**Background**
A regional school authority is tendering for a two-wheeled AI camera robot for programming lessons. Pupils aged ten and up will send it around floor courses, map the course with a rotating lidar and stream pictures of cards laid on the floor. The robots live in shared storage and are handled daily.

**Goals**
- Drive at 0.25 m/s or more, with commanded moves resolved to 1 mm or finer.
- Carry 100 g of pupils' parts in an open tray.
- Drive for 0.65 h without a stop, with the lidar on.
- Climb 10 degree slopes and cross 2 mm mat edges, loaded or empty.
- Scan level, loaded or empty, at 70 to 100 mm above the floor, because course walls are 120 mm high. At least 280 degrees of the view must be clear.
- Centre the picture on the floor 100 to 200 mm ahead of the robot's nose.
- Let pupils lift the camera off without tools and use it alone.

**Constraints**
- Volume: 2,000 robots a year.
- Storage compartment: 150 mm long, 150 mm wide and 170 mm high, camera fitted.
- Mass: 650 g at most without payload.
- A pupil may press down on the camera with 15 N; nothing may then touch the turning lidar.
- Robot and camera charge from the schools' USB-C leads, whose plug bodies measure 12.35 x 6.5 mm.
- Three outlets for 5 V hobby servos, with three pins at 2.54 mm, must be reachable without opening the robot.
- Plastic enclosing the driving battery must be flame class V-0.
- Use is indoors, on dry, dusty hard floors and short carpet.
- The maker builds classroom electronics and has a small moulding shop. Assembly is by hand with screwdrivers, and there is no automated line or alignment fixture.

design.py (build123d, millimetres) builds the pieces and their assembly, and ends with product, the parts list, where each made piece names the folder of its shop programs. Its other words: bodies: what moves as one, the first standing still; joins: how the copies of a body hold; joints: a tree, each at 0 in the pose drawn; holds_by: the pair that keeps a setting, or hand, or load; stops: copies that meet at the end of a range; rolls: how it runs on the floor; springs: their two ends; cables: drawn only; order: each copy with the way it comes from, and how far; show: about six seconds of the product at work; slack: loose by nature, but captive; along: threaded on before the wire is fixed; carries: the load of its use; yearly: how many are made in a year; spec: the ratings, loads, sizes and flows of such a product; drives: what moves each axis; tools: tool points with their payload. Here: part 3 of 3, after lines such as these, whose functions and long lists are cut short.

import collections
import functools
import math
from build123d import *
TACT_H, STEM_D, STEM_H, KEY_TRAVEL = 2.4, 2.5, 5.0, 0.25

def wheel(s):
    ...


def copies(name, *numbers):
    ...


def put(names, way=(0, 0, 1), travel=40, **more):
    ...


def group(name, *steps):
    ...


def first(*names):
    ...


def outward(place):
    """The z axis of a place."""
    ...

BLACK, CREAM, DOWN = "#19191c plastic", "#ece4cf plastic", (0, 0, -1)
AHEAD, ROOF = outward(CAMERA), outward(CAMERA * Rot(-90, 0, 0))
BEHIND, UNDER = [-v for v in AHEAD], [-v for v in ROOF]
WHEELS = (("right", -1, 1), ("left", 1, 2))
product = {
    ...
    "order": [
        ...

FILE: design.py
        group("deck", first("Deck board-1"), put("Socket-3"), put("Link socket-1", DOWN), put(["Lidar base-1", "Lidar turret-1"]), put(copies("Lidar screw", 1, 2, 3, 4), DOWN),
              put("Lidar plug-1", (0, -1, 0)), put("Plug-3"), put("@bridge", travel=50), put(copies("Post screw", 1, 2, 3, 4), DOWN), put("Link plug-2", DOWN)),
        put("@deck"), put([*copies("Small screw", 3, 4), *copies("Deck screw", 1, 2)]),
        *[step for side, s, n in WHEELS for step in (
            put(f"Hex adapter-{n}", (0, s, 0)), put(f"Set screw-{n}", outward(wheel(s) * Rot(-90, 0, 0)), 10),
            group(f"{side} wheel", first(f"Rim-{n}"), put(f"Tyre-{n}", (0, s, 0))), put(f"@{side} wheel", (0, s, 0)), put(f"Wheel screw-{n}", (0, s, 0)))],
        group("cradle", first("Cradle-1"), put(copies("Magnet", 5, 6), DOWN), put(copies("Magnet", 7, 8))),
        put("@cradle"),
        group("camera rear", first("Camera back-1"), put("Camera cell-1", AHEAD)),
        group("camera electronics", first("Camera board-1"), put(["Camera processor-1", "Camera USB socket-1", "Camera socket-1", "Charge lamp-1"], BEHIND),
              put(["Shutter switch-1", "Shutter stem-1"], AHEAD), put(copies("IR lamp", 1, 2, 3, 4), AHEAD), put("Lens module-1", AHEAD), put(copies("Lens screw", 1, 2), BEHIND),
              put("Camera plug-1", BEHIND)),
        group("camera", first("Camera housing-1"), put("Camera face-1", AHEAD), {"put": ["Camera button-1"], "path": [[4 * v for v in UNDER], [40 * v for v in BEHIND]]},
              put("@camera electronics", BEHIND), put("Antenna-1", BEHIND), put(copies("Magnet", 9, 10), UNDER), put("@camera rear", BEHIND), put(copies("Small screw", 5, 6), BEHIND)),
        put("@camera"),
    ],
    "show": [
        {"move": {"power": 2}, "seconds": 0.4},
        {"move": {"lidar": 360}, "seconds": 0.8, "steady": True},
        {"move": {"roll": 210, "lidar": 1440}, "seconds": 2.2, "steady": True},
        {"move": {"shutter": KEY_TRAVEL, "lidar": 1620}, "seconds": 0.4, "steady": True},
        {"move": {"shutter": 0, "roll": 0, "lidar": 2700}, "seconds": 2.2, "steady": True},
    ],
    "spec": {"size": [132, 127, 150], "grams": 630, "volts": 3.7, "watts": 6.8, "run_hours": 0.65},
}
